Hand-over note after the visit to the automation components maker.

They want a servo set for machine builders: a 750 W AC servo motor with an absolute encoder, and the cabinet drive that feeds it. Their builders now buy motor and drive from two sources and lose days matching them. The maker has its own production lines and tool shop, will build the set itself, and wants 20,000 sets a year.

**Ratings**
- 220 V mains, 750 W, 3000 rpm, 2.39 N m continuous and 7.17 N m peak at the shaft.
- Shaft load 343 N across, at the middle of the key, and 98 N along, either way.
- Absolute position within a turn, 17 bits.

**What the motor must fit**
- 80 mm square flange, 70 h7 spigot 3 mm high, four 6.6 mm holes on a 90 mm circle, M6 cap screws put in from the motor's side.
- Shaft 19 h6, 35 mm long, 6 x 6 x 25 key, M6 thread in its end.
- At most 110 mm behind the mounting face. Lead outlets may stand out 16 mm past the flange's edge.
- It is bolted to an aluminium plate about 250 mm square and 6 mm thick.

**What the drive must fit**
- Screwed to a cabinet's back panel; at most 55 mm wide, 180 high and 200 deep, sockets included.
- The builders' plugs: 44-pole D-sub for signals, six-pole IEEE 1394 for the encoder, two RJ45 for the bus, nine poles at 5 mm pitch for power.

**Surroundings**
- Air at 40 °C round the motor and in the cabinet. The motor sees dust and water jets: IP65.
- Builders fit their own brake where an axis hangs, and expect the drive to work it.

**Mass and money**
- The set weighs 3.5 kg at most, as it ships in one box.
- Works cost of 140 euros a set. Tooling may be bought if it pays back within two years.

**Design reasoning**

**1. What the shaft asks for**

750 W at 3000 rpm (314 rad/s) is 2.39 N m; the peak is three times that. The side load acts 21 mm outside the flange. With bearing centres 61 mm apart and the load 31 mm beyond the front one, the front bearing takes 343 x 92 / 61 = 517 N and the rear one 174 N.

**2. Torque inside 110 mm**

The motor drives directly; a reducer would add length and play. Neodymium arcs sit on the rotor's surface. Rated torque at 24.2 mm radius is 99 N, spread over 2π x 24.2 x 37 mm: 0.018 N/mm², and 0.053 at peak. Ferrite gives about a third of the flux. It would need some 3 x 37 = 111 mm of core, more than the whole motor may measure.

The stator has twelve slots and the rotor ten poles. Their cogging repeats every 360 / 60 = 6°, so the magnets lie in two rows set 3° apart. A 0.2 mm glass-fibre band holds them and leaves a 0.4 mm air gap.

The core is one ring of 74 sheets, needle-wound through 2.8 mm slot mouths. Twelve separate teeth would take more copper, but their joints would have to keep a 49.2 mm bore round to a fraction of that gap. Each coil has 42 turns of 0.71 mm wire. At 4.4 A that is 4.4 / 0.396 = 11 A/mm², so heat must leave well.

**3. One casting from flange to rear rim**

An extruded barrel with a separate front flange would need tie bolts. The corners are already taken: M6 heads, 10 mm across, sit on the 90 mm circle, and the body is relieved to 39.8 mm radius behind the flange to clear them. So flange and barrel are one A380 die casting, which also saves a seal and a joint towards the cost aim. Iron would weigh 2.7 times as much and carry heat worse.

The stator is shrunk in with 0.09 mm of grip. At an estimated 110 °C aluminium outgrows steel by 75 x 90 x 9.5e-6 = 0.064 mm, which leaves about 0.026 mm.

**4. Bearings that hold the encoder gap**

- A 6004 in front is held between a shoulder and a circlip. Its 517 N is about a tenth of its static rating. With preload and outward thrust it carries 0.56 x 517 + 1.7 x 246 = 708 N, and lasts (9400 / 708)³ / 0.18 = 13,000 h at 3000 rpm.
- A 6202 at the rear slides in its seat. A wave spring pushes it forward with 148 N, more than the 98 N thrust, so the shaft does not shift through the bearings' play.
- An O-ring in the rear seat keeps the sliding ring from turning. Both bearings have C3 clearance, because the press fits use some of it up.
- The shaft is C45. Bending at the front bearing is 343 x 31 = 10.6 N m, or 13.5 MPa on 20 mm. Tripled for the notches, that is 41 MPa, against some 250 MPa in fatigue.

**5. Position and water at the hot end**

A magnetic encoder tolerates heat and dirt better than a glass disc. A magnet on the shaft's tail faces a sensor on a board 2.8 mm away. The board stands on a bakelite seat, which centres it and slows the motor's heat.

An FKM lip seal runs on the shaft, since its lip gets hotter than nitrile likes. The shaft is 19 mm thick from 0.5 mm past the front bearing, and the seal is made for that: one on the bearing's 20 mm would leave the first 3.5 mm outside the flange too thick for a 19 mm coupling. Where 19 x 30 x 5 isn't stocked, the seal is moulded to order. A 1 mm O-ring in a 0.8 mm groove seals the rear shield, and a gasket seals the cover. The rubber round each lead is squeezed by about a fifth. A screwed saddle takes the pull on the power lead, a cable tie that on the encoder lead.

**6. A drive thinner than its parts laid side by side**

The link capacitors stand 30 mm high. With a heat sink over the full depth behind their board, the width is 30 + 1.6 + 24 + two 1.8 mm walls = 59 mm, over the limit. So the power board runs the full depth at the left. Capacitors and control board share the front part, and fins fill the rear. That gives 48 mm.

The power module and rectifier lose an estimated 30 W. Seven fins, 21 by 138 mm, offer at most 0.04 m². In still air at 6 W/m²K that is 0.24 W/K, a rise of over 120 K. A 40 mm fan therefore blows up the fins. The heat sink should then reach about 75 °C; a thermistor stops the drive at 90 °C.

One A380 casting is heat sink, back plate and board frame. The shell is moulded in PC-ABS: it insulates, its many vents come out of the mould, and it goes on with four snaps and one screw. Folded steel would need earthing, lining and more screws. Here the cost aim decides.

**7. Braking and stopping**

Braking at peak torque from 3000 rpm returns 7.17 x 314 = 2.25 kW. The chopper acts at 385 V into 50 ohm, 385² / 50 = 3.0 kW. The resistor sustains only 40 W, and less at full load: with the 30 W beside it the heat sink would rise by 35 x 70 / 30 = 82 K, past the thermistor's 90 °C. So frequent hard stops need an outside one on the power plug. One of the four outputs, good for 30 V and 50 mA, switches the builder's own brake through a relay.

**8. Making it at 20,000 a year**

- Housing, rear shield, chassis: die-cast, with stock only on faces that are then machined. Stator and front bearing seats share one chucking.
- Sheets: stamped and interlocked in the die.
- Shaft: turned, knurled under the core, milled, then ground on its seats.
- Covers, panel, flap: injection moulded, with draft and slides for side features.
- Rubber parts: moulded; flat gasket and insulating sheet: die-cut.
- Bought: bearings, seals, magnets, power module, capacitors, fan, sockets, screws.

**9. Putting it together**

Motor:
1. Insulate and wind the stator, solder its connection ring, varnish.
2. Build the rotor on its shaft and press on the rear bearing.
3. Shrink in the stator, solder the lead while the bore is empty, screw on the power outlet.
4. Fit front bearing and circlip, then rotor and rear shield.
5. Fit earth lug, magnet hub, seat and encoder board; close the cover.
6. Press in the shaft seal, with a thin sleeve over the keyway to spare its lips, then the key.

Drive:
1. Put insulating sheet and thermal paste on the chassis, then the power board.
2. Add resistor and thermistor from the other side, the fan from below, then the control board.
3. Slide on the shell, lock it with its screw, plug in and snap on the front.

For service, the encoder is reached by four cover screws. The fan is reached by taking off front and shell.

**10. Check against the brief**

| Target | Verdict |
|---|---|
| 750 W, 3000 rpm, 2.39 and 7.17 N m, 220 V | To be tested; estimated at 0.56 N m per ampere hot |
| 343 N across, 98 N along | Met: 517 N on the front bearing, 148 N preload; the maker must be asked whether 13,000 h will do |
| 17 bits | To be tested; the sensor isn't in the model yet and must be selected |
| Flange, spigot, shaft, key | Met: 80 mm flange, 70 h7 x 3 spigot, 6.6 holes on 90 mm, 6 x 6 x 25 key; the shaft is 19 mm thick over all its 35 mm. Missed for the largest M6 heads, which need a deeper relief in the body |
| Motor 110 mm, outlets 16 mm | Met: 96 and 13.8 mm |
| Drive 55 x 180 x 200 mm | Met: 48 x 163 x 177 mm, with runners and sockets |
| Builders' plugs | Met in poles and pitch, missed in voltage: the power header and its plug must still change |
| Builder's own brake | Met: one output, through a relay |
| IP65 | Missed at the plugs on the motor's leads, which are open to water and must be sealed types; the motor itself to be tested |
| 40 °C air | To be tested on the 250 mm plate; winding estimated at 130 °C |
| 3.5 kg | Estimated 3.1 kg without box and power plug, which leaves them 0.4 kg; to be weighed |
| 140 euros, tooling paid back in two years | Not costed yet, which must be done before release; the single castings and the snapped shell serve it |

Weak spots, still open:
- M6 heads clear the body by about 0.2 mm, so no washers fit under them. A knurled 10.22 mm head and 0.15 mm of casting tolerance use that up: the relief must go deeper.
- The nitrile static seals and nylon end caps have too little heat margin at full duty. At 110 °C the seals are past nitrile's usual 100 °C and must become FKM; the caps need a grade proven at 130 °C.
- There is no safe-torque-off socket; an outside contactor must drop the mains. The link stays charged, so the stop button must drop the enable input too, which cuts off the high-side drivers half a second later. Whether that is enough is a question to the maker, not yet answered.
- The upper cabinet screw needs an angled driver, as only 63 mm is free in front of it and the fins stand 6 mm from its axis; the builders have yet to agree.

To do next; the model that follows has none of this yet, and all of it holds up its release:
1. Select the power header and plug. The header is rated 320 V but carries the link, up to 410 V before the drive shuts down; it and its plug must give way to a pair of the same pitch, whose maker must confirm a DC rating of at least 415 V, as the drive may read the link 1 % low.
2. Select the lead plugs.
3. Select the encoder's sensor, and a grade for the end caps.
4. Deepen the relief behind the flange, and change the static seals to FKM.
5. Cost the set and its tooling.

design.py (build123d, millimetres) builds the pieces and their assembly, and ends with product, the parts list, where each made piece names the folder of its shop programs. Its other words: bodies: what moves as one, the first standing still; joins: how the copies of a body hold; joints: a tree, each at 0 in the pose drawn; holds_by: the pair that keeps a setting, or hand, or load; stops: copies that meet at the end of a range; cables: drawn only; order: each copy with the way it comes from, and how far; show: about six seconds of the product at work; stands: false if it is held, hung or bolted down; mounted: what a wall, door or bench holds; in_place: wound, tied or threaded where it sits; yearly: how many are made in a year; spec: the ratings, loads, sizes and flows of such a product; drives: what moves each axis; tools: tool points with their payload; tolerances: datums, sizes and fits that matter, by piece. Part 1 of 3:

FILE: design.py
"""750 W AC servo motor (80 mm flange, 220 V, 3000 rpm, 2.39 N m) with its drive."""
import math
from functools import cache

from build123d import *


# ---------------------------------------------------------------- motor: z runs up the shaft from the back of the rear cover
FLANGE, FLANGE_T, FLANGE_CORNER = 80, 8, 5  # 80 mm servo flange: 70 h7 spigot, four 6.6 holes on a 90 circle
SPIGOT_D, SPIGOT_H, BOLT_CIRCLE, BOLT_HOLE = 70, 3, 90, 6.6
FACE_Z, HOUSING_Z, SHIELD_Z = 96, 23.5, 18.5  # mounting face, rear face of the housing, rear face of the shield
FLAT, WAIST_R, BODY_FILLET, BODY_DRAFT = 50, 39.9, 1.5, 0.6  # the body's flats, and its radius in the corner reliefs
FLAT_STEP = (52.5, 36.5)  # the shoulders beside each flat: their width, and how far they stand from the axis
STOCK = 0.5  # on the machined faces of castings
NOSE_Z, NOSE_D = 98.5, 60  # the cast face inside the spigot
POCKET_D, POCKET_ANGLE, POCKET_DEPTH = 48, 66, 4.5
CEILING_Z, FRONT_BOSS_D, FRONT_BOSS_Z, FRONT_SEAT_D = 91, 48.4, 76, 41.98
SEAL_D, SEAL_W, SEAL_LIP_D = 30, 5, 24
FRONT_BEARING, FRONT_BEARING_Z = (20, 42, 12, 27), 80  # 6004-2Z/C3: bore, outside, width, inner ring
REAR_BEARING, REAR_BEARING_Z = (15, 35, 11, 21.4), 19.5  # 6202-2Z/C3
CIRCLIP_T, CIRCLIP_GROOVE, CIRCLIP_SLOT = 1.75, 44.5, 1.85  # DIN 472 42 x 1.75
WAVE_OD, WAVE_ID, WAVE_T, WAVE_H = 34.6, 28, 0.8, 1.7  # two nested turns of 0.4, 2.95 high when free: 148 N, more than the rated thrust
SHIM = (25, 35, 0.5)  # DIN 988, between the wave washer and the aluminium
SHIELD_SCREW, COVER_SCREW = (20.5, -35), (-19.5, -35)  # each four times round the axis
SCREW_NOTCH, COVER_SEAT_Z = (17, -31.7), 2.6
REGISTER_H, REGISTER_WALL, REGISTER_PLAY, REAR_PLAY = 3.5, 2.8, 0.04, 0.01
ORING_CORD, ORING_ROOT, ORING_SLOT, ORING_Z = 1, 73.4, 1.5, 25.2
CREEP_ROOT, CREEP_Z = 36.6, 22.5  # the groove of the O-ring that keeps the sliding bearing from turning in its seat
SHIELD_WEB, REAR_BOSS_D, REAR_BOSS_Z, TAIL_HOLE = 3, 41, 15.3, 24
MOTOR_EARTH, EARTH_WAY, EARTH_WAY_D, EARTH_TAG_T, ENCODER_BOSS_H = (-9.5, 26.5), (28.5, 0), 7, 0.6, 7.5  # the earth screw, and the hole that its wire passes
COVER_WALL, GASKET_T, GASKET_GAP, GASKET_BORE = 2.3, 1, 0.8, 65
COVER_FILLET, GROMMET_SEAT_W = 1.2, 7  # between the cover's floor and its walls; the grommet's bead keeps a flat seat so wide
LEAD_Z, LEAD_SLOT = 31, (11, 5)  # the power lead's way through the wall
OUTLET_W, OUTLET_H, OUTLET_SPAN, OUTLET_WALL = 25, 14.4, (-4.5, 11.5), 2
OUTLET_FOOT, OUTLET_EAR, OUTLET_NOSE = (26, -5.7, 17.1), 3.3, (12, 20.5)  # foot: width and both ends; nose: diameter, end
OUTLET_RIBS, OUTLET_RIB = (5.4, 8.4), (1.2, 0.8)  # two ribs on each side: where they lie, their width and height
OUTLET_SCREW, OUTLET_THREAD, OUTLET_DRILL = (19.5, 6), 5.5, 6.2  # blind holes where the wall is thick
LEAD_AXIS = 7.6  # height of the nose over the outlet's foot
REBATE, BEAD, OUTLET_GASKET_T, SLEEVE_WALL, SLEEVE_L = (1.4, 1.5), (1.2, 1.9), 1, 0.9, 2  # width and height of the outlet's rebate, and of the gasket's bead
NOSE_BORE, NOSE_THROAT, BUSH_D, BUSH_BORE, BUSH_L = 9.1, 6.8, 9.2, 6, 7  # the bush's wall is squeezed by a fifth
CLAMP_Y, CLAMP_PITCH, CLAMP_W, CLAMP_T, CLAMP_BITE = 6.6, 14, 4.6, 2, 0.55  # the saddle and its cradle each bite so far into the lead's jacket
GROMMET_Z, GROMMET_BLOCK = 7.5, (9, 10, 10)
GROMMET_HOLE, GROMMET_NECK, GROMMET_BORE = 8, 8.3, 5.2  # the neck's wall is squeezed by a fifth
POWER_LEAD_D, ENCODER_LEAD_D, TIE_Z = 6.5, 5.5, 75
POWER_CORE_D, SIGNAL_CORE_D, PLUG_PITCH, SOCKET_PITCH = 1.7, 0.9, 4.14, 1.25  # 0.75 and 0.14 mm2
LABEL, LABEL_Z, STICKER, STICKER_Z, FILM = (26, 40), 57, (6.5, 12.5), 21.5, 0.1

SHAFT_D, SHAFT_OUT, SHAFT_STEP_Z = 19, 35, 92.5  # 19 h6 x 35; the seal runs on the same diameter
KEY_W, KEY_L, KEY_DEPTH, KEY_Z, KEY_ANGLE = 6, 25, 3.5, 117, -132  # DIN 6885 A 6 x 6 x 25
KEYWAY_L = KEY_L + 5  # the keyway runs out through the end face
END_THREAD, END_THREAD_L, END_DEPTH = 6, 16, 21  # centre hole DIN 332 D M6
CORE_SEAT_D, COLLAR_D, SHOULDER_D, TAIL_D, TAIL_Z = 22, 25, 20, 10, 16.5
CORE_KEYWAY, CORE_TAB = (3.175, 10.15), (3.1, 10.3)  # width, and distance from the axis
RING_GRIP, CORE_GRIP, STATOR_GRIP, KEY_GRIP = 0.01, 0.04, 0.09, 0.03  # interference of bearing rings, rotor core, stator core and key (P9)

SLOTS, POLES, LAMINATIONS, LAMINATION_T, STACK_Z = 12, 10, 74, 0.5, 38
STACK = LAMINATIONS * LAMINATION_T
STATOR_D, STATOR_BORE, TOOTH_W, SHOE_X, YOKE_X, SLOT_MOUTH = 75, 49.2, 6, 25.6, 33.3, 2.8
INTERLOCK, INTERLOCK_R, CLOCK_NOTCH = (2, 0.25), 30, (3, 0.8)  # half-sheared pegs that the die stacks the sheets by, and the notch that faces the lead's slot
SADDLE_H, SADDLE_R, FENCE_H, FENCE_T, LINER_T = 3, 0.7, 7.3, 0.95, 0.18
CAP_D, CAP_WALL, CAP_PEG_R, CAP_PEG, CAP_PEG_HOLE = 71.6, 1.1, 34.8, (1.5, 2), 1.8
TURNS, WIRE_D, NEEDLE_LANE, COIL_TAIL = 42, 0.71, 1.6, (29.5, 2.7)  # 0.78 over the enamel, laid in six layers between liner, wedge and needle
ROTOR_D, MAGNET_T, MAGNET_EDGE, MAGNET_ANGLE, SKEW, BAND_T = 42, 3, 1.2, 33, 3, 0.2
DISC_D, DISC_T, DISC_HOLES_R, BOND = 40, 2, 15.4, 0.02
RING_OD, RING_ID, BOARD_T, WIRE_HOLE, RING_LEADS = 68, 50, 1.6, 1, (-75, 45, 75)  # connection ring, its holes for the coils' ends, and the angles of U, V, W
HUB_D, HUB_Z, HUB_SOCKET, HUB_WEB, SENSOR_MAGNET = 13, 9.8, 2.5, 1.6, (8, 2.5)
ENCODER_D, ENCODER_Z, ENCODER_SCREW_R, SEAT_BORE, SEAT_RING_H = 56, 7, 23.7, 40.5, 6
ENCODER_SOCKET_Y, SEAT_PEG, SEAT_PEG_HOLE, SEAT_PEG_ANGLES = -22.5, (1.9, 2), 2, (45, 195)  # two pegs centre the sensor on the shaft

# ---------------------------------------------------------------- drive: x = 0 is its right wall, y = 0 its front, z = 0 its underside
DRIVE_W, DRIVE_H, DRIVE_D, RUNNER_H = 48, 160, 173, 3
DRIVE_AT, DRIVE_TURN = (-97, -78, RUNNER_H), -21
PANEL_T, SHELL_WALL, CORE_MEET_Y = 2.4, 1.8, 57  # the wall at the rear; it thickens to where the mould's cores meet
SHELL_FILLET, WALL_CUT = 1.3, 4.5  # in its four long inside corners; openings in top and floor are cut so deep, through wall and fillet
RUNNERS = ((-46, 165), (-20, 85))  # x, and where each ends
UPPER_VENTS, UPPER_VENT_TOP, UPPER_VENT_PITCH, UPPER_VENT_ROWS, VENT_W = ((13, 22), (24.5, 37), (39.5, 52.5)), 151.7, 6.23, 12, 3.3
LOWER_VENTS, LOWER_VENT_Y, LOWER_VENT_PITCH = ((12.5, 24.5), (27.3, 39.5), (42.2, 54.5), (57.3, 68)), (14.7, 69.8), 6.1
BLIND_VENTS, BLIND_VENT_Z, BLIND_VENT_PITCH, BLIND_VENT_ROWS, BLIND_DEPTH = ((110.5, 125.5), (127.5, 144), (146, 159)), 14.4, 6, 21, 0.9
TOP_VENT, TOP_VENT_FIRST, TOP_VENT_PITCH = (2.6, 10.5), (-43.7, 28.2), (6.1, 13)
PORT_X, PORT_Y = (-41.5, -22.5), (23, 57)  # the opening over the RJ45 sockets
NOTCH_X, NOTCH_Y, NOTCH_Z = -27.8, 101.5, 148  # where the heat sink shows
EARTH_WINDOW, MOUNT_LANE = (-24.5, 86.5, 114.5), (-13, 132)  # openings in the floor, to the earth screws and the lower fixing
GRILLE, GRILLE_FIRST, GRILLE_COLUMNS = (4.2, 11.4), -41.2, 5  # the fan's inlet
SHELL_SCREW_AT, GUIDE_Y, GUIDE_Z, GUIDE_PLAY = (-31.5, 62.5), (64, 68), 153.6, 0.1  # a screw through the floor and a rib under the top hold the shell on the chassis
SNAP_Z, SNAP_TAB, SNAP_WINDOW, SNAP_Y, BARB = (31.5, 128.5), 15, 9, 171.3, 0.6
HOOK_Z, HOOK_W, HOOK_NOSE = (18.5, UPPER_VENT_TOP - 5 * UPPER_VENT_PITCH), (7, VENT_W - 0.5), 4.2  # the panel's hooks catch in vents

BASE_X, BASE_T, WALL_Y, WALL_T, BACK_T, BACK_X = -27.5, 3, 102, 4.8, 3.5, (-46, -2)
FIN_Y, FIN_PITCH, FINS, FIN_ROOT, FIN_TIP_X, FIN_STEP_X, FIN_DRAFT = 115.5, 8, 7, 2.6, -3.5, -12, 1.5
BASE_DRAFT, PAD_DRAFT = 1, 3  # base, front wall and fin ends lean in from the parting at BASE_X
FAN_AT, FAN_SIZE, FAN_PITCH, FIN_LOW_Z, FAN_BAY = (-23, 139.5, 16), (40, 10), 32, 22, (118, 165)  # a 40 mm fan lies under the fins, and blows up them
HEAT_SENSOR_AT, FAN_SOCKET_AT, HEAT_SOCKET_AT = (-14, 131.5, 72), (152.5, 33.5), (135.5, 30)  # the thermistor sits on a post right behind the module
FAN_PLUG_PITCH, FAN_PLUG_REACH, FAN_PLUG_H = 2, 8.25, 2.6  # JST PH, so that the fan's plug and the thermistor's (JST GH) can't be swapped: where its wires leave, from its pins and over the board
MOUNT_HOLES, MOUNT_SLOT = ((-6, 155.5, 5.6), (-5, 148.5, 4)), (-8, -1, 5.6)
FRAME_Y, FRAME_Z, FRAME_W, FRAME_T = (24, 66), (6, 130, 154), 6, 3
POWER_X, CONTROL_X, PAD_X, PASTE_T = -40, -26, -29, 0.1  # faces of the two boards, and the pad under the module
BOARD_FRONT, BOARD_NOTCH = 3.5, (17, 130.2)  # both boards are notched to clear the display
POWER_BOARD = ((BOARD_FRONT, 3.5), (117, 3.5), (117, 19), (167, 19), (167, 153))  # the other corners
CONTROL_BOARD = ((BOARD_FRONT, 53), (31, 53), (31, 58.5), (63, 58.5), (63, 156.3))  # 6 mm from the link capacitors
POWER_SCREWS = ((FRAME_Y[0], 7.5), (FRAME_Y[0], 58), (FRAME_Y[0], FRAME_Z[1]), (162, 26), (162, 147), (107, 146))
CONTROL_SCREWS = (*POWER_SCREWS[1:3], (58.5, FRAME_Z[1]))
MODULE_AT, MODULE_SIZE, MODULE_PITCH = (129.5, 72), (44.4, 22, 5.4), 40  # SDIP-25L
MODULE_ROWS, MODULE_PIN_1 = 25.23, 20.85
MODULE_SIGNAL_PINS = (0, 2.35, 5.95, 8.3, 10.65, 14.25, 16.6, 20.2, 22.55, 24.9, 28.5, 30.85, 34.45, 36.8, 39.15, 41.5)
MODULE_POWER_PINS = (41.45, 36.75, 32.05, 27.35, 20.85, 14.35, 9.65, 4.95, 0.25)
RECTIFIER_AT, RECTIFIER_SIZE, RECTIFIER_REACH, RECTIFIER_PITCH = (117.5, 42.5), (18.5, 22, 3.5), 17, 5.08  # GBU
PAD_SETBACK, SHEET_T = 2.5, 0.4  # the pads end so far inside the sides that live leads leave by; the insulating sheet
RESISTOR_AT, RESISTOR_SIZE, RESISTOR_PITCH, RESISTOR_BAY = (157.5, 113), (18, 44, 14), 53, (80, 145)
RESISTOR_PLUG_AT, RESISTOR_PLUG_PITCH, PLUG_WINDOW = (139, 104), 7.92, (133.3, 147.5, 95, 113)  # JST VH, plugged from the fins' side through the base
LINK_CAPS, LINK_CAP, LINK_CAP_PITCH = ((53.5, 27), (84, 27), (84, 58), (84, 89)), (30, 30), 10
STACKING_AT, STACKING_WAYS, PIN_PITCH = (45, 119), 12, 2.54
DISPLAY_SOCKET_AT, CONTROL_SOCKET_AT = (-26, 139.5), (41, 129)  # the two ends of the display cable
EARTH_AT, EARTH_TILT, EARTH_LUG, EARTH_SCREWS_X = (110.5, 9), 35, (13, 5), (-19, -8.5)  # the lug looks forward and down from under a hood; its height and thickness

DSUB_AT, DSUB_PITCH, DSUB_SHELL = (-32.3, 103.7), 47.04, (7.9, 38.4, 6)  # D-sub shell B, IEC 60807-3
ENCODER_PORT_Z, LAMP_AT = 67.5, (-43.5, 57.5)  # IEEE 1394, six poles
HEADER_Z, HEADER_PITCH, HEADER_POLES, HEADER_H, HEADER_PIN_Y = 30, 5, 9, 11.8, 14.5
RJ45_SIZE = (13.5, 32.3, 15.8)  # IEC 60603-7
FLAP_X, FLAP_Z, FLAP_T, FLAP_TAB = -7.5, 132, 1.5, (-20, -10)
PIVOT_Y, PIVOT_Z, PIVOT_D, FLAP_OPEN = 5.4, 157.3, 3, 110  # the open pane's edge stops on the shell's top
PIVOT_COLLAR, EAR_SPREAD, EAR_INSET = 4.2, 0.25, 0.6  # a collar on each pivot spreads the flap's ears, and their friction holds it
STRIP_X, STRIP_BEND, STRIP_T, STRIP_PEGS = (-9, -4.3, -1.5), (57, 52), 1.2, (65, 95, 125)
STRIP_RETURN = (-6, -2, 7)  # it turns over the top: both edges, and how far back
HOOD_T, KEY_ROW_Z, KEY_PITCH, KEY_CAP, SWITCH_H, DIGITS_Z = 1.8, 135.3, 6.8, (3.4, 4), 2.1, 149.9
DIGITS = (30, 8, 4)  # five digits of 6.4 mm
DISPLAY_X, DISPLAY_Y, DISPLAY_SIZE, DISPLAY_SCREWS = -26, 8.5, (38, 132, 157), ((-39.6, 140.6), (-12.4, 140.6))

FOOT = (Align.CENTER, Align.CENTER, Align.MIN)
QUARTERS = (0, 90, 180, 270)


def slope(degrees):
    return math.tan(math.radians(degrees))


def turned(point, degrees):
    c, s = math.cos(math.radians(degrees)), math.sin(math.radians(degrees))
    return (point[0] * c - point[1] * s, point[0] * s + point[1] * c)


def four(point):
    return [turned(point, a) for a in QUARTERS]


def level(z):
    return Plane.XY.offset(z)


def side(x):
    """A plane across x, drawn in (y, z)."""
    return Plane.YZ.offset(x)


def front(y):
    """A plane across y, drawn in (x, z); it looks toward -y."""
    return Plane.XZ.offset(-y)


def polygon(*points):
    return Face(Wire.make_polygon(points if sum(a[0] * b[1] - a[1] * b[0] for a, b in zip(points, points[1:] + points[:1])) > 0 else points[::-1]))


def span(a0, a1, b0, b1):
    return polygon((a0, b0), (a1, b0), (a1, b1), (a0, b1))


def block(x0, x1, y0, y1, z0, z1):
    return Solid.make_box(abs(x1 - x0), abs(y1 - y0), abs(z1 - z0), Plane((min(x0, x1), min(y0, y1), min(z0, z1))))


def section(*points):
    """An outline of (radius, z), to revolve about z."""
    return Plane.XZ * polygon(*points)


def revolved(*points):
    return Solid.revolve(section(*points), 360, Axis.Z)


def tapped(d, drill, thread, depth):
    """A blind tapped hole that runs from z = 0 toward -z and ends in the drill's point."""
    return revolved((0, 0), (d / 2, 0), (d / 2, -thread), (drill / 2, -thread), (drill / 2, -depth), (0, -depth - drill / 2 * slope(20)))


def body_half(z):
    """Half the motor's width across its flats at height z."""
    return FLANGE / 2 - (FACE_Z + STOCK - z) * slope(BODY_DRAFT)


def body_outline(z, inset=0, notches=()):
    """The motor's section: four flats with relieved corners. A notch takes one corner off each flat: 1 the shield screws', -1 the cover screws'."""
    less = FLANGE / 2 - body_half(z) + inset
    with BuildSketch() as outline:
        Circle(WAIST_R - less)
        with PolarLocations(0, 4):
            add(span(*[hand * (SCREW_NOTCH[0] - inset if hand in notches else FLAT / 2 - less) for hand in (-1, 1)], less - FLANGE / 2, 0))
        for hand in notches:
            with PolarLocations(0, 4):
                add(span(hand * (SCREW_NOTCH[0] - inset), hand * FLANGE / 2, -FLANGE, SCREW_NOTCH[1] + inset), mode=Mode.SUBTRACT)
        fillet(outline.vertices(), 1 if notches and not inset else BODY_FILLET)
    return outline.sketch


def body_steps(z, hands=(-1, 1)):
    """The shoulders beside the flats at height z; the hands are those of body_outline."""
    less = FLANGE / 2 - body_half(z)
    half, out = FLAT_STEP[0] / 2 - less, FLAT_STEP[1] - less
    with BuildSketch() as steps:
        with PolarLocations(0, 4):
            with Locations(*[(hand * (half - 2), 4.5 - out) for hand in hands]):
                RectangleRounded(4, 9, 1.3 - less)
    return steps.sketch


# ---------------------------------------------------------------- motor: housing, shield and cover
SEAT_TOP_Z = STACK_Z + STACK
SEAL_Z = NOSE_Z - SEAL_W
BEARING_TOP_Z = FRONT_BEARING_Z + FRONT_BEARING[2]


@cache
def housing_casting():
    top, low = FACE_Z + STOCK, HOUSING_Z - STOCK
    mouth = STATOR_D / 2 - 0.25
    with BuildPart() as casting:
        with BuildSketch(level(top)):
            RectangleRounded(FLANGE, FLANGE, FLANGE_CORNER)
        extrude(amount=-FLANGE_T - STOCK, taper=BODY_DRAFT)
        for outline in (body_outline(top), body_steps(top)):
            with BuildSketch(level(top)):
                add(outline)
            extrude(amount=low - top, taper=BODY_DRAFT)
        revolve(section((0, top), (SPIGOT_D / 2 + STOCK, top), (SPIGOT_D / 2 + 0.3, top + SPIGOT_H), (NOSE_D / 2 + 0.2, top + SPIGOT_H), (NOSE_D / 2, NOSE_Z), (0, NOSE_Z)))
        with BuildSketch(level(NOSE_Z)) as pockets:
            with PolarLocations(0, 4):
                add(polygon((0, 0), turned((FLANGE, 0), -POCKET_ANGLE / 2), turned((FLANGE, 0), POCKET_ANGLE / 2)))
            Circle(POCKET_D / 2, mode=Mode.SUBTRACT)
            Circle(NOSE_D / 2 - 0.2, mode=Mode.INTERSECT)
            fillet(pockets.vertices(), 1.5)
        extrude(amount=-POCKET_DEPTH, taper=4, mode=Mode.SUBTRACT)
        with BuildSketch(level(top)):
            with PolarLocations(BOLT_CIRCLE / 2, 4, 45):
                Circle(BOLT_HOLE / 2 - 0.3)
        extrude(amount=-FLANGE_T - STOCK, taper=2, mode=Mode.SUBTRACT)
        inner = mouth - (CEILING_Z - low) * slope(BODY_DRAFT)
        boss = FRONT_BOSS_D / 2 + (CEILING_Z - FRONT_BOSS_Z) * slope(1.5)
        revolve(section((0, low), (mouth, low), (inner, CEILING_Z + 0.5), (inner - 1.5, CEILING_Z + 2), (NOSE_D / 2 + 2.5, CEILING_Z + 2), (NOSE_D / 2 + 0.5, CEILING_Z), (boss + 1.5, CEILING_Z), (boss, CEILING_Z - 1.5), (FRONT_BOSS_D / 2, FRONT_BOSS_Z),
                     (FRONT_BEARING[1] / 2 - 0.25, FRONT_BOSS_Z), (FRONT_BEARING[1] / 2 - 0.8, BEARING_TOP_Z - 0.4), (SEAL_LIP_D / 2 - 0.3, BEARING_TOP_Z - 0.4), (SEAL_LIP_D / 2 - 0.5, SEAL_Z + 0.4),
                     (SEAL_D / 2 - 0.6, SEAL_Z + 0.4), (SEAL_D / 2 - 0.3, NOSE_Z), (0, NOSE_Z)), mode=Mode.SUBTRACT)
    return casting.part


def make_motor_housing():
    """Flange and housing in one die casting."""
    seat, bore, top = STATOR_D / 2, FRONT_SEAT_D / 2, FACE_Z + SPIGOT_H
    groove = FRONT_BEARING_Z - CIRCLIP_SLOT
    with BuildPart() as housing:
        add(housing_casting())
        revolve(section((FLANGE, FACE_Z), (SPIGOT_D / 2, FACE_Z), (SPIGOT_D / 2, top - 0.5), (SPIGOT_D / 2 - 0.5, top), (0, top), (0, top + 2), (FLANGE, top + 2)), mode=Mode.SUBTRACT)
        revolve(section((0, 0), (FLANGE, 0), (FLANGE, HOUSING_Z), (seat + 0.3, HOUSING_Z), (seat, HOUSING_Z + 0.7), (seat, SEAT_TOP_Z), (0, SEAT_TOP_Z)), mode=Mode.SUBTRACT)
        revolve(section((0, FRONT_BOSS_Z), (bore + 0.4, FRONT_BOSS_Z), (bore, FRONT_BOSS_Z + 0.7), (bore, groove), (CIRCLIP_GROOVE / 2, groove), (CIRCLIP_GROOVE / 2, FRONT_BEARING_Z), (bore, FRONT_BEARING_Z),
                     (bore, BEARING_TOP_Z), (bore - 3, BEARING_TOP_Z), (bore - 3, BEARING_TOP_Z + 0.5), (SEAL_LIP_D / 2, BEARING_TOP_Z + 0.5), (SEAL_LIP_D / 2, SEAL_Z),
                     (SEAL_D / 2, SEAL_Z), (SEAL_D / 2, NOSE_Z - 0.7), (SEAL_D / 2 + 0.3, NOSE_Z), (0, NOSE_Z)), mode=Mode.SUBTRACT)
        with BuildSketch(level(FACE_Z)):
            with PolarLocations(BOLT_CIRCLE / 2, 4, 45):
                Circle(BOLT_HOLE / 2)
        extrude(amount=-FLANGE_T, mode=Mode.SUBTRACT)
        with Locations(*[Location((x, y, HOUSING_Z), (180, 0, 0)) for x, y in four(SHIELD_SCREW)]):
            add(tapped(3, 2.5, 8, 10), mode=Mode.SUBTRACT)
        with BuildSketch(side(FLANGE / 2)):
            with Locations((0, LEAD_Z)):
                SlotOverall(*LEAD_SLOT)
        extrude(amount=-9, mode=Mode.SUBTRACT)
        with Locations(*[Location((FLANGE / 2, s * OUTLET_SCREW[0], LEAD_Z + OUTLET_SCREW[1]), (0, 90, 0)) for s in (-1, 1)]):
            add(tapped(2.5, 2.05, OUTLET_THREAD, OUTLET_DRILL), mode=Mode.SUBTRACT)
    return housing.part


ENCODER_SCREWS = [turned((ENCODER_SCREW_R, 0), a) for a in (60, 180, 300)]
WAVE_Z = REAR_BEARING_Z - WAVE_H
SHIM_Z = WAVE_Z - SHIM[2]
SHIELD_TOP_Z = REAR_BEARING_Z + REAR_BEARING[2]
SHIELD_BOSS_Z = SHIELD_Z + ENCODER_BOSS_H


@cache
def shield_casting():
    web, top, rim = SHIELD_Z + SHIELD_WEB, HOUSING_Z + STOCK, STATOR_D / 2 - REGISTER_WALL
    boss, bore = REAR_BOSS_D / 2, REAR_BEARING[1] / 2
    with BuildPart() as casting:
        for outline in (body_outline(top), body_steps(top)):
            with BuildSketch(level(top)):
                add(outline)
            extrude(amount=SHIELD_Z - STOCK - top, taper=BODY_DRAFT)
        revolve(section((0, top), (STATOR_D / 2 + 0.45, top), (STATOR_D / 2 + 0.3, top + REGISTER_H), (0, top + REGISTER_H)))
        revolve(section((boss + 1.3, web), (rim - 1.4, web), (rim - 0.4, web + 1), (rim, top + REGISTER_H), (boss + 0.15, top + REGISTER_H), (boss + 0.3, web + 1)), mode=Mode.SUBTRACT)
        revolve(section((0, REAR_BOSS_Z), (boss, REAR_BOSS_Z), (boss + 0.2, SHIELD_Z - STOCK), (boss + 0.3, web + 1), (boss, SHIELD_TOP_Z), (0, SHIELD_TOP_Z)))
        for places, end in ((ENCODER_SCREWS, SHIELD_BOSS_Z), ([MOTOR_EARTH], HOUSING_Z)):
            with BuildSketch(level(web)):
                with Locations(*places):
                    Circle(3.7)
            extrude(amount=end - web, taper=3)
        with BuildSketch(level(web)):
            with Locations(EARTH_WAY):
                Circle(EARTH_WAY_D / 2)
        extrude(amount=-SHIELD_WEB - STOCK, taper=3, mode=Mode.SUBTRACT)
        revolve(section((0, REAR_BOSS_Z), (TAIL_HOLE / 2, REAR_BOSS_Z), (TAIL_HOLE / 2 + 0.2, SHIM_Z + 0.4), (bore - 0.75, SHIM_Z + 0.4), (bore - 0.25, SHIELD_TOP_Z), (0, SHIELD_TOP_Z)), mode=Mode.SUBTRACT)
    return casting.part


def make_rear_shield():
    register, bore, top = (STATOR_D - REGISTER_PLAY) / 2, (REAR_BEARING[1] + REAR_PLAY) / 2, HOUSING_Z + REGISTER_H
    g0, g1 = ORING_Z - ORING_SLOT / 2, ORING_Z + ORING_SLOT / 2
    with BuildPart() as shield:
        add(shield_casting())
        revolve(section((FLANGE, HOUSING_Z), (register, HOUSING_Z), (register, g0), (ORING_ROOT / 2, g0), (ORING_ROOT / 2, g1), (register, g1), (register, top - 0.4), (register - 0.4, top),
                     (register - 5, top), (register - 5, top + 2), (FLANGE, top + 2)), mode=Mode.SUBTRACT)
        pilot = (SEAT_BORE - 0.1) / 2
        revolve(section((FLANGE, SHIELD_Z), (pilot, SHIELD_Z), (pilot, REAR_BOSS_Z + 0.5), (pilot - 0.5, REAR_BOSS_Z), (FLANGE, REAR_BOSS_Z)), mode=Mode.SUBTRACT)
        revolve(section((0, SHIM_Z), (bore, SHIM_Z), (bore, SHIELD_TOP_Z - 0.7), (bore + 0.4, SHIELD_TOP_Z), (0, SHIELD_TOP_Z)), mode=Mode.SUBTRACT)
        revolve(Plane.XZ * span(0, CREEP_ROOT / 2, CREEP_Z - ORING_SLOT / 2, CREEP_Z + ORING_SLOT / 2), mode=Mode.SUBTRACT)
        with BuildSketch(level(SHIELD_Z)):
            with Locations(*four(SHIELD_SCREW)):
                Circle(3.4 / 2)
            with Locations(*four(COVER_SCREW), *ENCODER_SCREWS, MOTOR_EARTH):
                Circle(3 / 2)
        extrude(amount=SHIELD_BOSS_Z - SHIELD_Z, mode=Mode.SUBTRACT)
    return shield.part


COVER_Z = SHIELD_Z - GASKET_GAP


def cover_room():
    with BuildPart() as room:
        with BuildSketch(level(COVER_Z)):
            add(body_outline(COVER_Z, COVER_WALL, notches=(1, -1)))
        plain = extrude(amount=COVER_WALL - COVER_Z, taper=BODY_DRAFT)
        fillet(room.faces().sort_by(Axis.Z)[0].edges(), COVER_FILLET)
        add(plain & block(0, FLANGE, -GROMMET_SEAT_W / 2, GROMMET_SEAT_W / 2, 0, GROMMET_Z))
    return room.part


def make_rear_cover():
    with BuildPart() as cover:
        for outline in (body_outline(COVER_Z, notches=(1,)), body_steps(COVER_Z, hands=(-1,))):
            with BuildSketch(level(COVER_Z)):
                add(outline)
            extrude(amount=-COVER_Z, taper=BODY_DRAFT)
        add(cover_room(), mode=Mode.SUBTRACT)
        with Locations(*[(x, y, 0) for x, y in four(COVER_SCREW)]):
            add(revolved((0, COVER_Z), (3, COVER_Z), (3, SHIELD_Z), (0, SHIELD_Z)))  # lands that limit the gasket's squeeze
            add(revolved((0, 0), (1.7, 0), (1.7, COVER_SEAT_Z + 2.5), (2, COVER_SEAT_Z + 2.5), (2.2, SHIELD_Z), (0, SHIELD_Z)), mode=Mode.SUBTRACT)
        with BuildSketch() as seats:
            with PolarLocations(0, 4):
                add(span(-FLAT / 2 - 4, COVER_SCREW[0] + 3.3, -FLANGE, COVER_SCREW[1] + 3.3))
            fillet(seats.vertices(), 2.5)
        extrude(amount=COVER_SEAT_Z, mode=Mode.SUBTRACT)
        with BuildSketch(side(FLANGE / 2)):
            with Locations((0, GROMMET_Z)):
                Circle(GROMMET_HOLE / 2)
        extrude(amount=-6, mode=Mode.SUBTRACT)
    return cover.part


def make_cover_gasket():
    with BuildPart() as gasket:
        with BuildSketch():
            add(body_outline(SHIELD_Z, 0.1, notches=(1,)))
            with PolarLocations(0, 4):
                add(span(-FLANGE / 2, COVER_SCREW[0] + 3.2, -FLANGE, COVER_SCREW[1] + 3.2), mode=Mode.SUBTRACT)
            Circle(GASKET_BORE / 2, mode=Mode.SUBTRACT)
        extrude(amount=GASKET_T)
    return gasket.part


def outlet_room(more=0):
    """The outlet's hollow where it meets the motor: x across the flat, y along the motor."""
    low, high = OUTLET_SPAN
    with BuildSketch() as room:
        with Locations((0, (low + high) / 2)):
            RectangleRounded(OUTLET_W - 2 * (OUTLET_WALL - more), high - low - 2 * (OUTLET_WALL - more), 1 + more)
    return room.sketch


CLAMP_SCREWS = [(s * CLAMP_PITCH / 2, CLAMP_Y) for s in (-1, 1)]
BUSH_Y = OUTLET_NOSE[1] - BUSH_L


def make_power_outlet():
    """z stands off the motor's flat, and the lead leaves along y. Its foot seats on the flat, and so sets the gasket's squeeze."""
    (low, high), (d, end), (x, y), roof = OUTLET_SPAN, OUTLET_NOSE, OUTLET_SCREW, OUTLET_H - OUTLET_WALL
    with BuildPart() as outlet:
        with BuildSketch(Plane.XY):
            with Locations((0, (low + high) / 2)):
                RectangleRounded(OUTLET_W, high - low, 2.5)
        extrude(amount=OUTLET_H, taper=1)
        fillet(outlet.faces().sort_by(Axis.Z)[-1].edges(), 1.5)
        with BuildSketch() as foot:
            add(span(-OUTLET_FOOT[0] / 2, OUTLET_FOOT[0] / 2, *OUTLET_FOOT[1:]))
            add(span(-x - 4, x + 4, y - 5, y + 5))
            fillet(foot.vertices(), 2.5)
        extrude(amount=OUTLET_EAR)
        with BuildSketch(level(OUTLET_EAR)):
            with Locations(*[(0, rib) for rib in OUTLET_RIBS]):
                Rectangle(OUTLET_W + 2 * OUTLET_RIB[1], OUTLET_RIB[0])
        extrude(amount=OUTLET_H - OUTLET_EAR - 1.6, taper=1)
        with BuildSketch(front(high - 1)):
            with Locations((0, LEAD_AXIS)):
                Circle(d / 2)
        extrude(amount=high - 1 - end, taper=2)
        fillet(outlet.faces().sort_by(Axis.Y)[-1].edges(), 0.5)
        extrude(outlet_room(), amount=roof, taper=1, mode=Mode.SUBTRACT)
        extrude(outlet_room(REBATE[0]), amount=REBATE[1], mode=Mode.SUBTRACT)
        with BuildSketch(front(end)):
            with Locations((0, LEAD_AXIS)):
                Circle(NOSE_BORE / 2)
        extrude(amount=BUSH_L, taper=0.5, mode=Mode.SUBTRACT)
        with BuildSketch(front(BUSH_Y)):
            with Locations((0, LEAD_AXIS)):
                Circle(NOSE_THROAT / 2)
        extrude(amount=BUSH_Y - high + OUTLET_WALL + 0.5, taper=0.6, mode=Mode.SUBTRACT)
        with BuildSketch(level(roof)):  # the lead's cradle between two bosses
            with Locations(*CLAMP_SCREWS):
                Circle(CLAMP_W / 2)
                add(span(-0.7, 0.7, 0, high - OUTLET_WALL - CLAMP_Y + 0.5))
            with Locations((0, CLAMP_Y)):
                Rectangle(CLAMP_PITCH, 1.8)
        extrude(amount=LEAD_AXIS - roof, taper=1)
        with BuildSketch(front(CLAMP_Y)):
            with Locations((0, LEAD_AXIS - CLAMP_BITE)):
                Circle(POWER_LEAD_D / 2)
        extrude(amount=1.2, both=True, mode=Mode.SUBTRACT)
        with BuildSketch(level(LEAD_AXIS)):
            with Locations(*CLAMP_SCREWS):
                Circle(1.8 / 2)
        extrude(amount=5.3, taper=0.6, mode=Mode.SUBTRACT)
        with BuildSketch():
            with Locations((-x, y), (x, y)):
                Circle(3 / 2)
        extrude(amount=OUTLET_EAR, mode=Mode.SUBTRACT)
    return outlet.part


def make_outlet_gasket():
    """Its bead seals in the outlet's rebate; its sleeve lines the slot that the cores pass."""
    length, width, out = LEAD_SLOT[0] - 0.1, LEAD_SLOT[1] - 0.1, REBATE[0] - 0.1
    with BuildPart() as gasket:
        extrude(outlet_room(out), amount=BEAD[1])
        extrude(level(BEAD[1]) * outlet_room(out - BEAD[0]), amount=OUTLET_GASKET_T - BEAD[1], mode=Mode.SUBTRACT)
        with BuildSketch():
            SlotOverall(length, width)
        extrude(amount=-SLEEVE_L)
        with BuildSketch():
            SlotOverall(length - 2 * SLEEVE_WALL, width - 2 * SLEEVE_WALL)
        extrude(amount=3, both=True, mode=Mode.SUBTRACT)
    return gasket.part


def make_lead_bush():
    """Seals the power lead in the outlet's nose; z = 0 stops on the shoulder in its bore."""
    with BuildPart() as bush:
        revolve(section((BUSH_BORE / 2, 0), (BUSH_D / 2 - 0.5, 0), (BUSH_D / 2, 1), (BUSH_D / 2, BUSH_L), (BUSH_BORE / 2, BUSH_L)))
    return bush.part


def make_lead_clamp():
    """The saddle that anchors the power lead; z = 0 seats on the outlet's bosses, and the lead runs along y."""
    r = POWER_LEAD_D / 2
    with BuildPart() as clamp:
        with BuildSketch():
            SlotCenterToCenter(CLAMP_PITCH, CLAMP_W)
        extrude(amount=-r - CLAMP_T, taper=1)
        with BuildSketch(front(0)):
            add(span(-CLAMP_PITCH, CLAMP_PITCH, -CLAMP_T, 0))
            with Locations((0, CLAMP_BITE)):
                Circle(r + CLAMP_T)
                Circle(r, mode=Mode.SUBTRACT)
        extrude(amount=CLAMP_W, both=True, mode=Mode.INTERSECT)
        with GridLocations(CLAMP_PITCH, 0, 2, 1):
            Cylinder(2.4 / 2, 3 * CLAMP_T, mode=Mode.SUBTRACT)
    return clamp.part


def make_encoder_grommet():
    """z stands off the cover's flat."""
    out, wide, high = GROMMET_BLOCK
    with BuildPart() as grommet:
        with BuildSketch():
            RectangleRounded(wide, high, 1.5)
        extrude(amount=out)
        fillet(grommet.faces().sort_by(Axis.Z)[-1].edges(), 0.6)
        neck = GROMMET_NECK / 2
        revolve(section((0, 0), (neck, 0), (neck, -COVER_WALL), (neck + 0.9, -COVER_WALL), (neck + 0.9, -COVER_WALL - 0.8), (neck - 0.3, -COVER_WALL - 2.2), (0, -COVER_WALL - 2.2)))
        Cylinder(GROMMET_BORE / 2, 4 * out, mode=Mode.SUBTRACT)
    return grommet.part


def make_rating_label():
    with BuildPart() as label:
        with BuildSketch():
            RectangleRounded(*LABEL, 2)
        extrude(amount=FILM)
    return label.part


def make_seal_sticker():
    with BuildPart() as sticker:
        with BuildSketch():
            RectangleRounded(*STICKER, 0.5)
        extrude(amount=FILM)
    return sticker.part


# ---------------------------------------------------------------- motor: stator
SLOT_SLOPE = slope(180 / SLOTS)
SLOT_OUTLINE = [turned(p, 180 / SLOTS) for p in ((STATOR_BORE / 2 - 1, -SLOT_MOUTH / 2),)] + [
    (SHOE_X, SHOE_X * SLOT_SLOPE - SLOT_MOUTH / 2 / math.cos(math.pi / SLOTS)), (SHOE_X, TOOTH_W / 2), (YOKE_X, TOOTH_W / 2), (YOKE_X, YOKE_X * SLOT_SLOPE)]
SLOT_OUTLINE += [turned((x, -y), 360 / SLOTS) for x, y in SLOT_OUTLINE[-2::-1]]
STATOR_LOCKS = [turned((INTERLOCK_R, 0), (2 * k + 1) * 360 / SLOTS) for k in range(SLOTS // 2)]
CAP_PEGS = [turned((CAP_PEG_R, 0), a) for a in QUARTERS[1:]]


def interlocked(sheet, places):
    """A lamination with its half-shears: a pit below, and above it the peg that is pressed into the next sheet's pit."""
    d, high = INTERLOCK
    with BuildPart() as lamination:
        extrude(sheet, amount=LAMINATION_T)
        with Locations(*places):
            Cylinder(d / 2, high, align=FOOT, mode=Mode.SUBTRACT)
            with Locations((0, 0, LAMINATION_T)):
                Cylinder(d / 2 + 0.01, high, align=FOOT)
    return lamination.part


def make_stator_lamination():  # one ring, needle-wound through the mouths of its slots
    with BuildSketch() as sheet:
        Circle((STATOR_D + STATOR_GRIP) / 2)
        Circle(STATOR_BORE / 2, mode=Mode.SUBTRACT)
        with PolarLocations(0, SLOTS):
            add(polygon(*SLOT_OUTLINE), mode=Mode.SUBTRACT)
        with Locations(*CAP_PEGS):
            Circle(CAP_PEG_HOLE / 2, mode=Mode.SUBTRACT)
        with Locations((STATOR_D / 2 + CLOCK_NOTCH[0] / 2 - CLOCK_NOTCH[1], 0)):
            Circle(CLOCK_NOTCH[0] / 2, mode=Mode.SUBTRACT)
    return interlocked(sheet.sketch, STATOR_LOCKS)


def slot_edge(x, gap):
    """How far from a tooth's middle something may reach at x, to leave this gap to its like on the next tooth."""
    return x * SLOT_SLOPE - gap / 2 / math.cos(math.pi / SLOTS)


def make_tooth_insulator():
    """The end cap of all twelve teeth: z = 0 lies on the end of the stack. Three pegs enter the stack, and three carry the connection ring."""
    half = slot_edge(SHOE_X, SLOT_MOUTH)
    with BuildPart() as tooth:
        with BuildSketch():
            add(span(SHOE_X - FENCE_T, SHOE_X, -half, half))
        extrude(amount=FENCE_H, taper=0.5)
        with BuildSketch(side(SHOE_X - 0.4)) as saddle:
            add(span(-TOOTH_W / 2, TOOTH_W / 2, 0, SADDLE_H))
            fillet(saddle.vertices().group_by(Axis.Y)[-1], SADDLE_R)
        extrude(amount=YOKE_X - SHOE_X + 0.8)
        with BuildSketch():
            add(span(SHOE_X + 0.2, YOKE_X - 0.2, CAP_WALL - TOOTH_W / 2, TOOTH_W / 2 - CAP_WALL))
        extrude(amount=SADDLE_H - CAP_WALL, taper=1, mode=Mode.SUBTRACT)
    with BuildPart() as insulator:
        with BuildSketch():
            Circle(CAP_D / 2)
        extrude(amount=FENCE_H, taper=0.5)
        with BuildSketch():
            RegularPolygon(YOKE_X, SLOTS, major_radius=False, rotation=180 / SLOTS)
        extrude(amount=FENCE_H, taper=-0.5, mode=Mode.SUBTRACT)
        with PolarLocations(0, SLOTS):
            add(tooth.part)
        with Locations(*[(x, y, z) for x, y in CAP_PEGS for z in (-CAP_PEG[1], FENCE_H)]):
            Cylinder(CAP_PEG[0] / 2, CAP_PEG[1], align=FOOT)
    return insulator.part


LINER_HALF = STACK / 2 + SADDLE_H - SADDLE_R


def make_slot_liner():
    """Creased paper that lines one slot and stands out at both ends; z = 0 is the middle of the stack."""
    def face(off):
        half = [(SHOE_X + off, slot_edge(SHOE_X, SLOT_MOUTH)), (SHOE_X + off, TOOTH_W / 2 + off), (YOKE_X - off, TOOTH_W / 2 + off), (YOKE_X - off, slot_edge(YOKE_X - off, 0))]
        return half + [turned((x, -y), 360 / SLOTS) for x, y in half[-2::-1]]

    with BuildPart() as liner:
        with BuildSketch():
            add(polygon(*face(0.02), *face(0.02 + LINER_T)[::-1]))
        extrude(amount=LINER_HALF, both=True)
    return liner.part


def make_slot_wedge():
    """Paper folded to a T, pushed in after winding: its wings lap the liner's ends and shut the slot's mouth, its stem parts the two coils."""
    under, over, back, tip = SHOE_X + LINER_T + 0.04, SHOE_X + 2 * LINER_T + 0.04, YOKE_X - LINER_T - 0.06, TOOTH_W / 2 + LINER_T + 0.06
    half = [(back, slot_edge(back, 2 * LINER_T)), (over, slot_edge(over, 2 * LINER_T)), (over, tip), (under, tip), (under, slot_edge(under, 0))]
    with BuildPart() as wedge:
        with BuildSketch():
            add(polygon(*half, *[turned((x, -y), 360 / SLOTS) for x, y in half[-2::-1]]))
        extrude(amount=LINER_HALF, both=True)
    return wedge.part


RING_Z = STACK_Z - FENCE_H - BOARD_T


def make_coil():
    """The turns on one tooth, with both ends led down to the connection ring; z = 0 is the middle of the stack."""
    off, half = LINER_T + 0.04, STACK / 2 + SADDLE_H
    x0, x1 = SHOE_X + off + LINER_T + 0.02, YOKE_X - off
    with BuildPart() as coil:
        for x, end in ((x0, 3), (x1, 4.2)):
            with BuildSketch(side(x)):
                RectangleRounded(2 * slot_edge(x, NEEDLE_LANE), 2 * (half + end), 3.8)
        loft(ruled=True)
        with BuildSketch(side(x0)):
            RectangleRounded(TOOTH_W + 2 * off, 2 * half, SADDLE_R)
        extrude(amount=x1 - x0, mode=Mode.SUBTRACT)
        with BuildSketch(level(-half - 1)):
            with Locations(*[(COIL_TAIL[0], s * COIL_TAIL[1]) for s in (-1, 1)]):
                Circle(WIRE_D / 2)
        extrude(amount=SADDLE_H + 1 - FENCE_H - BOARD_T - 0.8)
    return coil.part


TAIL_HOLES = [turned((COIL_TAIL[0], s * COIL_TAIL[1]), k * 360 / SLOTS) for k in range(SLOTS) for s in (-1, 1)]
LEAD_HOLES = [turned((COIL_TAIL[0], 0), a) for a in RING_LEADS]


def make_connection_ring():
    with BuildPart() as ring:
        with BuildSketch() as flat:
            Circle(RING_OD / 2)
            with Locations(*CAP_PEGS):
                Circle(2.1)
            fillet([v for v in flat.vertices() if abs(v.Y) > 1 and abs(math.hypot(v.X, v.Y) - RING_OD / 2) < 0.01], 1)
            with Locations(*CAP_PEGS):
                Circle(CAP_PEG_HOLE / 2, mode=Mode.SUBTRACT)
            Circle(RING_ID / 2, mode=Mode.SUBTRACT)
            with Locations(*TAIL_HOLES):
                Circle(WIRE_HOLE / 2, mode=Mode.SUBTRACT)
            with Locations(*LEAD_HOLES):
                Circle(1.3 / 2, mode=Mode.SUBTRACT)
        extrude(amount=BOARD_T)
    return ring.part


# ---------------------------------------------------------------- motor: rotor
SHAFT_END_Z = FACE_Z + SHAFT_OUT
SHAFT_STEPS = [  # diameter, and the height where it ends
    (TAIL_D - 0.02, REAR_BEARING_Z - 0.5), (REAR_BEARING[0] + RING_GRIP, SHIELD_TOP_Z), (SHOULDER_D, STACK_Z - DISC_T - 0.5), (CORE_SEAT_D + CORE_GRIP, SEAT_TOP_Z + DISC_T),
    (COLLAR_D, FRONT_BEARING_Z), (FRONT_BEARING[0] + RING_GRIP, SHAFT_STEP_Z), (SHAFT_D, SHAFT_END_Z)]
SHAFT_CHAMFER = 0.4
KEYWAY_Z, CORE_KEYWAY_Z = KEY_Z + (KEYWAY_L - KEY_L) / 2, (STACK_Z - DISC_T - 2.5, SEAT_TOP_Z + 0.2)


def shaft_outline():
    """(radius, z) from the tail to the drive end, with a lead-in on each seat."""
    points, z, c = [], TAIL_Z, SHAFT_CHAMFER
    for d, end in SHAFT_STEPS:
        rising = end <= SEAT_TOP_Z + DISC_T
        points += [(d / 2 - c, z), (d / 2, z + c), (d / 2, end)] if rising else [(d / 2, z), (d / 2, end - c), (d / 2 - c, end)]
        z = end
    return points

def make_shaft():
    """The seat of the rotor core is knurled; the other seats and the extension are ground."""
    with BuildPart() as shaft:
        revolve(section((0, TAIL_Z), *shaft_outline(), (0, SHAFT_END_Z)))
        with BuildSketch(side(SHAFT_D / 2 - KEY_DEPTH)):
            with Locations((0, KEYWAY_Z)):
                SlotOverall(KEYWAY_L, KEY_W - KEY_GRIP, rotation=90)
        extrude(amount=KEY_W, mode=Mode.SUBTRACT)
        with BuildSketch(side(CORE_KEYWAY[1])):
            with Locations((0, sum(CORE_KEYWAY_Z) / 2)):
                SlotCenterToCenter(CORE_KEYWAY_Z[1] - CORE_KEYWAY_Z[0], CORE_KEYWAY[0], rotation=90)
        extrude(amount=KEY_W, mode=Mode.SUBTRACT)
        with Locations((0, 0, SHAFT_END_Z)):
            add(tapped(END_THREAD, 5, END_THREAD_L, END_DEPTH), mode=Mode.SUBTRACT)
            Cone(0, 4, 4, align=(Align.CENTER, Align.CENTER, Align.MAX), mode=Mode.SUBTRACT)
        with Locations(Location((0, 0, TAIL_Z), (180, 0, 0))):
            add(tapped(3, 2.5, 6, 8), mode=Mode.SUBTRACT)
            Cone(0, 2, 2, align=(Align.CENTER, Align.CENTER, Align.MAX), mode=Mode.SUBTRACT)
    return shaft.part


PIP = (0.9, 0.5)  # width and height of the pips that space the magnets
ROTOR_LOCKS = [turned((DISC_HOLES_R, 0), (2 * k + 1) * 360 / POLES + SKEW / 2) for k in range(POLES // 2)]  # the end sheets' pegs stand in the discs' holes


def make_rotor_lamination():
    """Its poles lie half the skew off the tab in its bore, so that the second stack, turned over, is skewed to the first."""
    with BuildSketch() as sheet:
        Circle(ROTOR_D / 2)
        with PolarLocations(ROTOR_D / 2, POLES, 180 / POLES + SKEW / 2):
            Rectangle(2 * PIP[1], PIP[0])
        Circle(CORE_SEAT_D / 2, mode=Mode.SUBTRACT)
        add(span(CORE_TAB[1], CORE_SEAT_D / 2 + 1, -CORE_TAB[0] / 2, CORE_TAB[0] / 2))
    return interlocked(sheet.sketch, ROTOR_LOCKS)


def make_balance_disc():
    with BuildPart() as disc:
        with BuildSketch():
            Circle(DISC_D / 2)
            Circle(CORE_SEAT_D / 2, mode=Mode.SUBTRACT)
            with PolarLocations(DISC_HOLES_R, POLES):
                Circle(3 / 2, mode=Mode.SUBTRACT)
        extrude(amount=DISC_T)
    return disc.part


def make_magnet():
    r, a = ROTOR_D / 2 + BOND, MAGNET_ANGLE / 2
    with BuildPart() as magnet:
        with BuildSketch():
            with BuildLine():
                inner = ThreePointArc(turned((r, 0), -a), (r, 0), turned((r, 0), a))
                outer = ThreePointArc(turned((r + MAGNET_EDGE, 0), -a), (ROTOR_D / 2 + MAGNET_T, 0), turned((r + MAGNET_EDGE, 0), a))
                Line(inner @ 0, outer @ 0)
                Line(inner @ 1, outer @ 1)
            make_face()
        extrude(amount=STACK / 2 - 0.1)
    return magnet.part


def make_magnet_band():
    with BuildPart() as band:
        Cylinder(ROTOR_D / 2 + MAGNET_T + BAND_T, STACK - 0.4, align=FOOT)
        Cylinder(ROTOR_D / 2 + MAGNET_T, STACK, align=FOOT, mode=Mode.SUBTRACT)
    return band.part


HUB_OUTLINE = [(TAIL_D / 2 + 0.3, TAIL_Z + HUB_SOCKET - 0.2), (TAIL_D / 2, TAIL_Z + HUB_SOCKET - 0.5), (TAIL_D / 2, TAIL_Z), (1.7, TAIL_Z), (1.7, TAIL_Z - HUB_WEB), (3.2, TAIL_Z - HUB_WEB),
               (3.2, HUB_Z + SENSOR_MAGNET[1]), (SENSOR_MAGNET[0] / 2 + BOND, HUB_Z + SENSOR_MAGNET[1]), (SENSOR_MAGNET[0] / 2 + BOND, HUB_Z + 0.3), (SENSOR_MAGNET[0] / 2 + BOND + 0.3, HUB_Z)]


def make_magnet_hub():
    with BuildPart() as hub:
        revolve(section(*HUB_OUTLINE, (HUB_D / 2, HUB_Z), (HUB_D / 2, HUB_OUTLINE[0][1])))
    return hub.part


# ---------------------------------------------------------------- motor: encoder
SEAT_PEGS = [turned((ENCODER_SCREW_R, 0), a) for a in SEAT_PEG_ANGLES]


def make_encoder_seat():
    with BuildPart() as seat:
        revolve(section((SEAT_BORE / 2, SHIELD_Z - 3), (SEAT_BORE / 2, SHIELD_Z), (SEAT_BORE / 2 + 3, SHIELD_Z), (SEAT_BORE / 2 + 2.8, SHIELD_Z - SEAT_RING_H), (SEAT_BORE / 2 + 0.15, SHIELD_Z - SEAT_RING_H)))
        with BuildSketch(level(SHIELD_Z)):
            with Locations(*ENCODER_SCREWS):
                Circle(3.3)
        extrude(amount=ENCODER_Z - SHIELD_Z, taper=1)
        with BuildSketch(level(SHIELD_Z)):
            with Locations(*SEAT_PEGS):
                Circle(1.6)
        extrude(amount=ENCODER_Z - SHIELD_Z, taper=1)
        with Locations(*[(x, y, ENCODER_Z) for x, y in SEAT_PEGS]):
            add(revolved((0, 0), (SEAT_PEG[0] / 2, 0), (SEAT_PEG[0] / 2, 0.3 - SEAT_PEG[1]), (SEAT_PEG[0] / 2 - 0.3, -SEAT_PEG[1]), (0, -SEAT_PEG[1])))
        with Locations(*[(x, y, 0) for x, y in ENCODER_SCREWS]):
            add(revolved((0, ENCODER_Z), (1.65, ENCODER_Z), (1.85, SHIELD_Z), (0, SHIELD_Z)), mode=Mode.SUBTRACT)
    return seat.part


def make_encoder_board():
    with BuildPart() as board:
        with BuildSketch():
            Circle(ENCODER_D / 2)
            for holes, d in ((ENCODER_SCREWS, 3.2), (SEAT_PEGS, SEAT_PEG_HOLE)):
                with Locations(*holes):
                    Circle(d / 2, mode=Mode.SUBTRACT)
        extrude(amount=BOARD_T)
    return board.part


# ---------------------------------------------------------------- drive: chassis
BASE_TOP_X = BASE_X + BASE_T
BACK_Y = DRIVE_D - BACK_T
MODULE_SCREWS = [(MODULE_AT[0] + s * MODULE_PITCH / 2, MODULE_AT[1]) for s in (-1, 1)]
RESISTOR_SCREWS = [(RESISTOR_AT[0], RESISTOR_AT[1] + s * RESISTOR_PITCH / 2) for s in (-1, 1)]
MODULE_PAD_W = MODULE_SIZE[1] - 2 * PAD_SETBACK
PADS = [(MODULE_AT[0] - 24, MODULE_AT[0] + 24, MODULE_AT[1] - MODULE_PAD_W / 2, MODULE_AT[1] + MODULE_PAD_W / 2),
        (RECTIFIER_AT[0] + 5.5 - RECTIFIER_SIZE[0] + PAD_SETBACK, RECTIFIER_AT[0] + 6, RECTIFIER_AT[1] - 11, RECTIFIER_AT[1] + 11)]
BASE_LOW_Z = 3
FAN_SEAT = Pos(*FAN_AT) * Rot(0, 179, 0)  # on the draft of its two posts; z points down
FAN_SCREWS = [FAN_SEAT * Pos(-FAN_PITCH / 2, s * FAN_PITCH / 2, 0) for s in (-1, 1)]
SHELL_BOSS_Z = 2.8


def wedge(x0, x1, y0, y1, z0, z1, drafts):
    """A wall that stands on x0 and leans in toward x1 by the drafts of its front, back, bottom and top."""
    a, b, c, d = (abs(x1 - x0) * slope(angle) for angle in drafts)
    return Solid.make_loft([(side(x0) * span(y0, y1, z0, z1)).outer_wire(), (side(x1) * span(y0 + a, y1 - b, z0 + c, z1 - d)).outer_wire()], ruled=True)


def fin_outline():
    """A fin from the front: cut back at the top to let a driver reach the mounting screws."""
    lean = lambda x: (x - BASE_X) * slope(BASE_DRAFT)
    with BuildSketch() as fin:
        add(polygon((BASE_X, FIN_LOW_Z), (FIN_TIP_X, FIN_LOW_Z + lean(FIN_TIP_X)), (FIN_TIP_X, NOTCH_Z - 1),
                    (FIN_STEP_X, NOTCH_Z), (FIN_STEP_X, DRIVE_H - lean(FIN_STEP_X)), (BASE_X, DRIVE_H)))
        fillet([v for v in fin.vertices() if abs(v.X - FIN_STEP_X) < 0.01], 4)
    return fin.sketch


def wall_outline(pocket):
    """The heat sink's front wall. Its foot is a hood, which parts the pocket of the earth screws from the live parts."""
    high, thick = EARTH_LUG
    place = Location((*EARTH_AT, 0), EARTH_TILT)
    with BuildSketch() as wall:
        add(span(WALL_Y, WALL_Y + WALL_T, EARTH_AT[1], DRIVE_H))
        add(place * span(-40, thick, -high / 2, high / 2 + 2.5))
        if pocket:
            add(place * span(-40, 0, -high, high / 2), mode=Mode.SUBTRACT)
        add(span(EARTH_WINDOW[1] - 1.5, DRIVE_D, BASE_LOW_Z, DRIVE_H), mode=Mode.INTERSECT)
    return wall.sketch


def frame_outline(width):
    (near, far), (low, middle, high), half = FRAME_Y, FRAME_Z, width / 2
    path = ((EARTH_AT[0], low), (near, low), (near, middle), (far, middle), (far, high), (WALL_Y + 8, high))
    with BuildSketch() as frame:
        for (y0, z0), (y1, z1) in zip(path, path[1:]):
            add(span(min(y0, y1) - half, max(y0, y1) + half, min(z0, z1) - half, max(z0, z1) + half))
    return frame.sketch
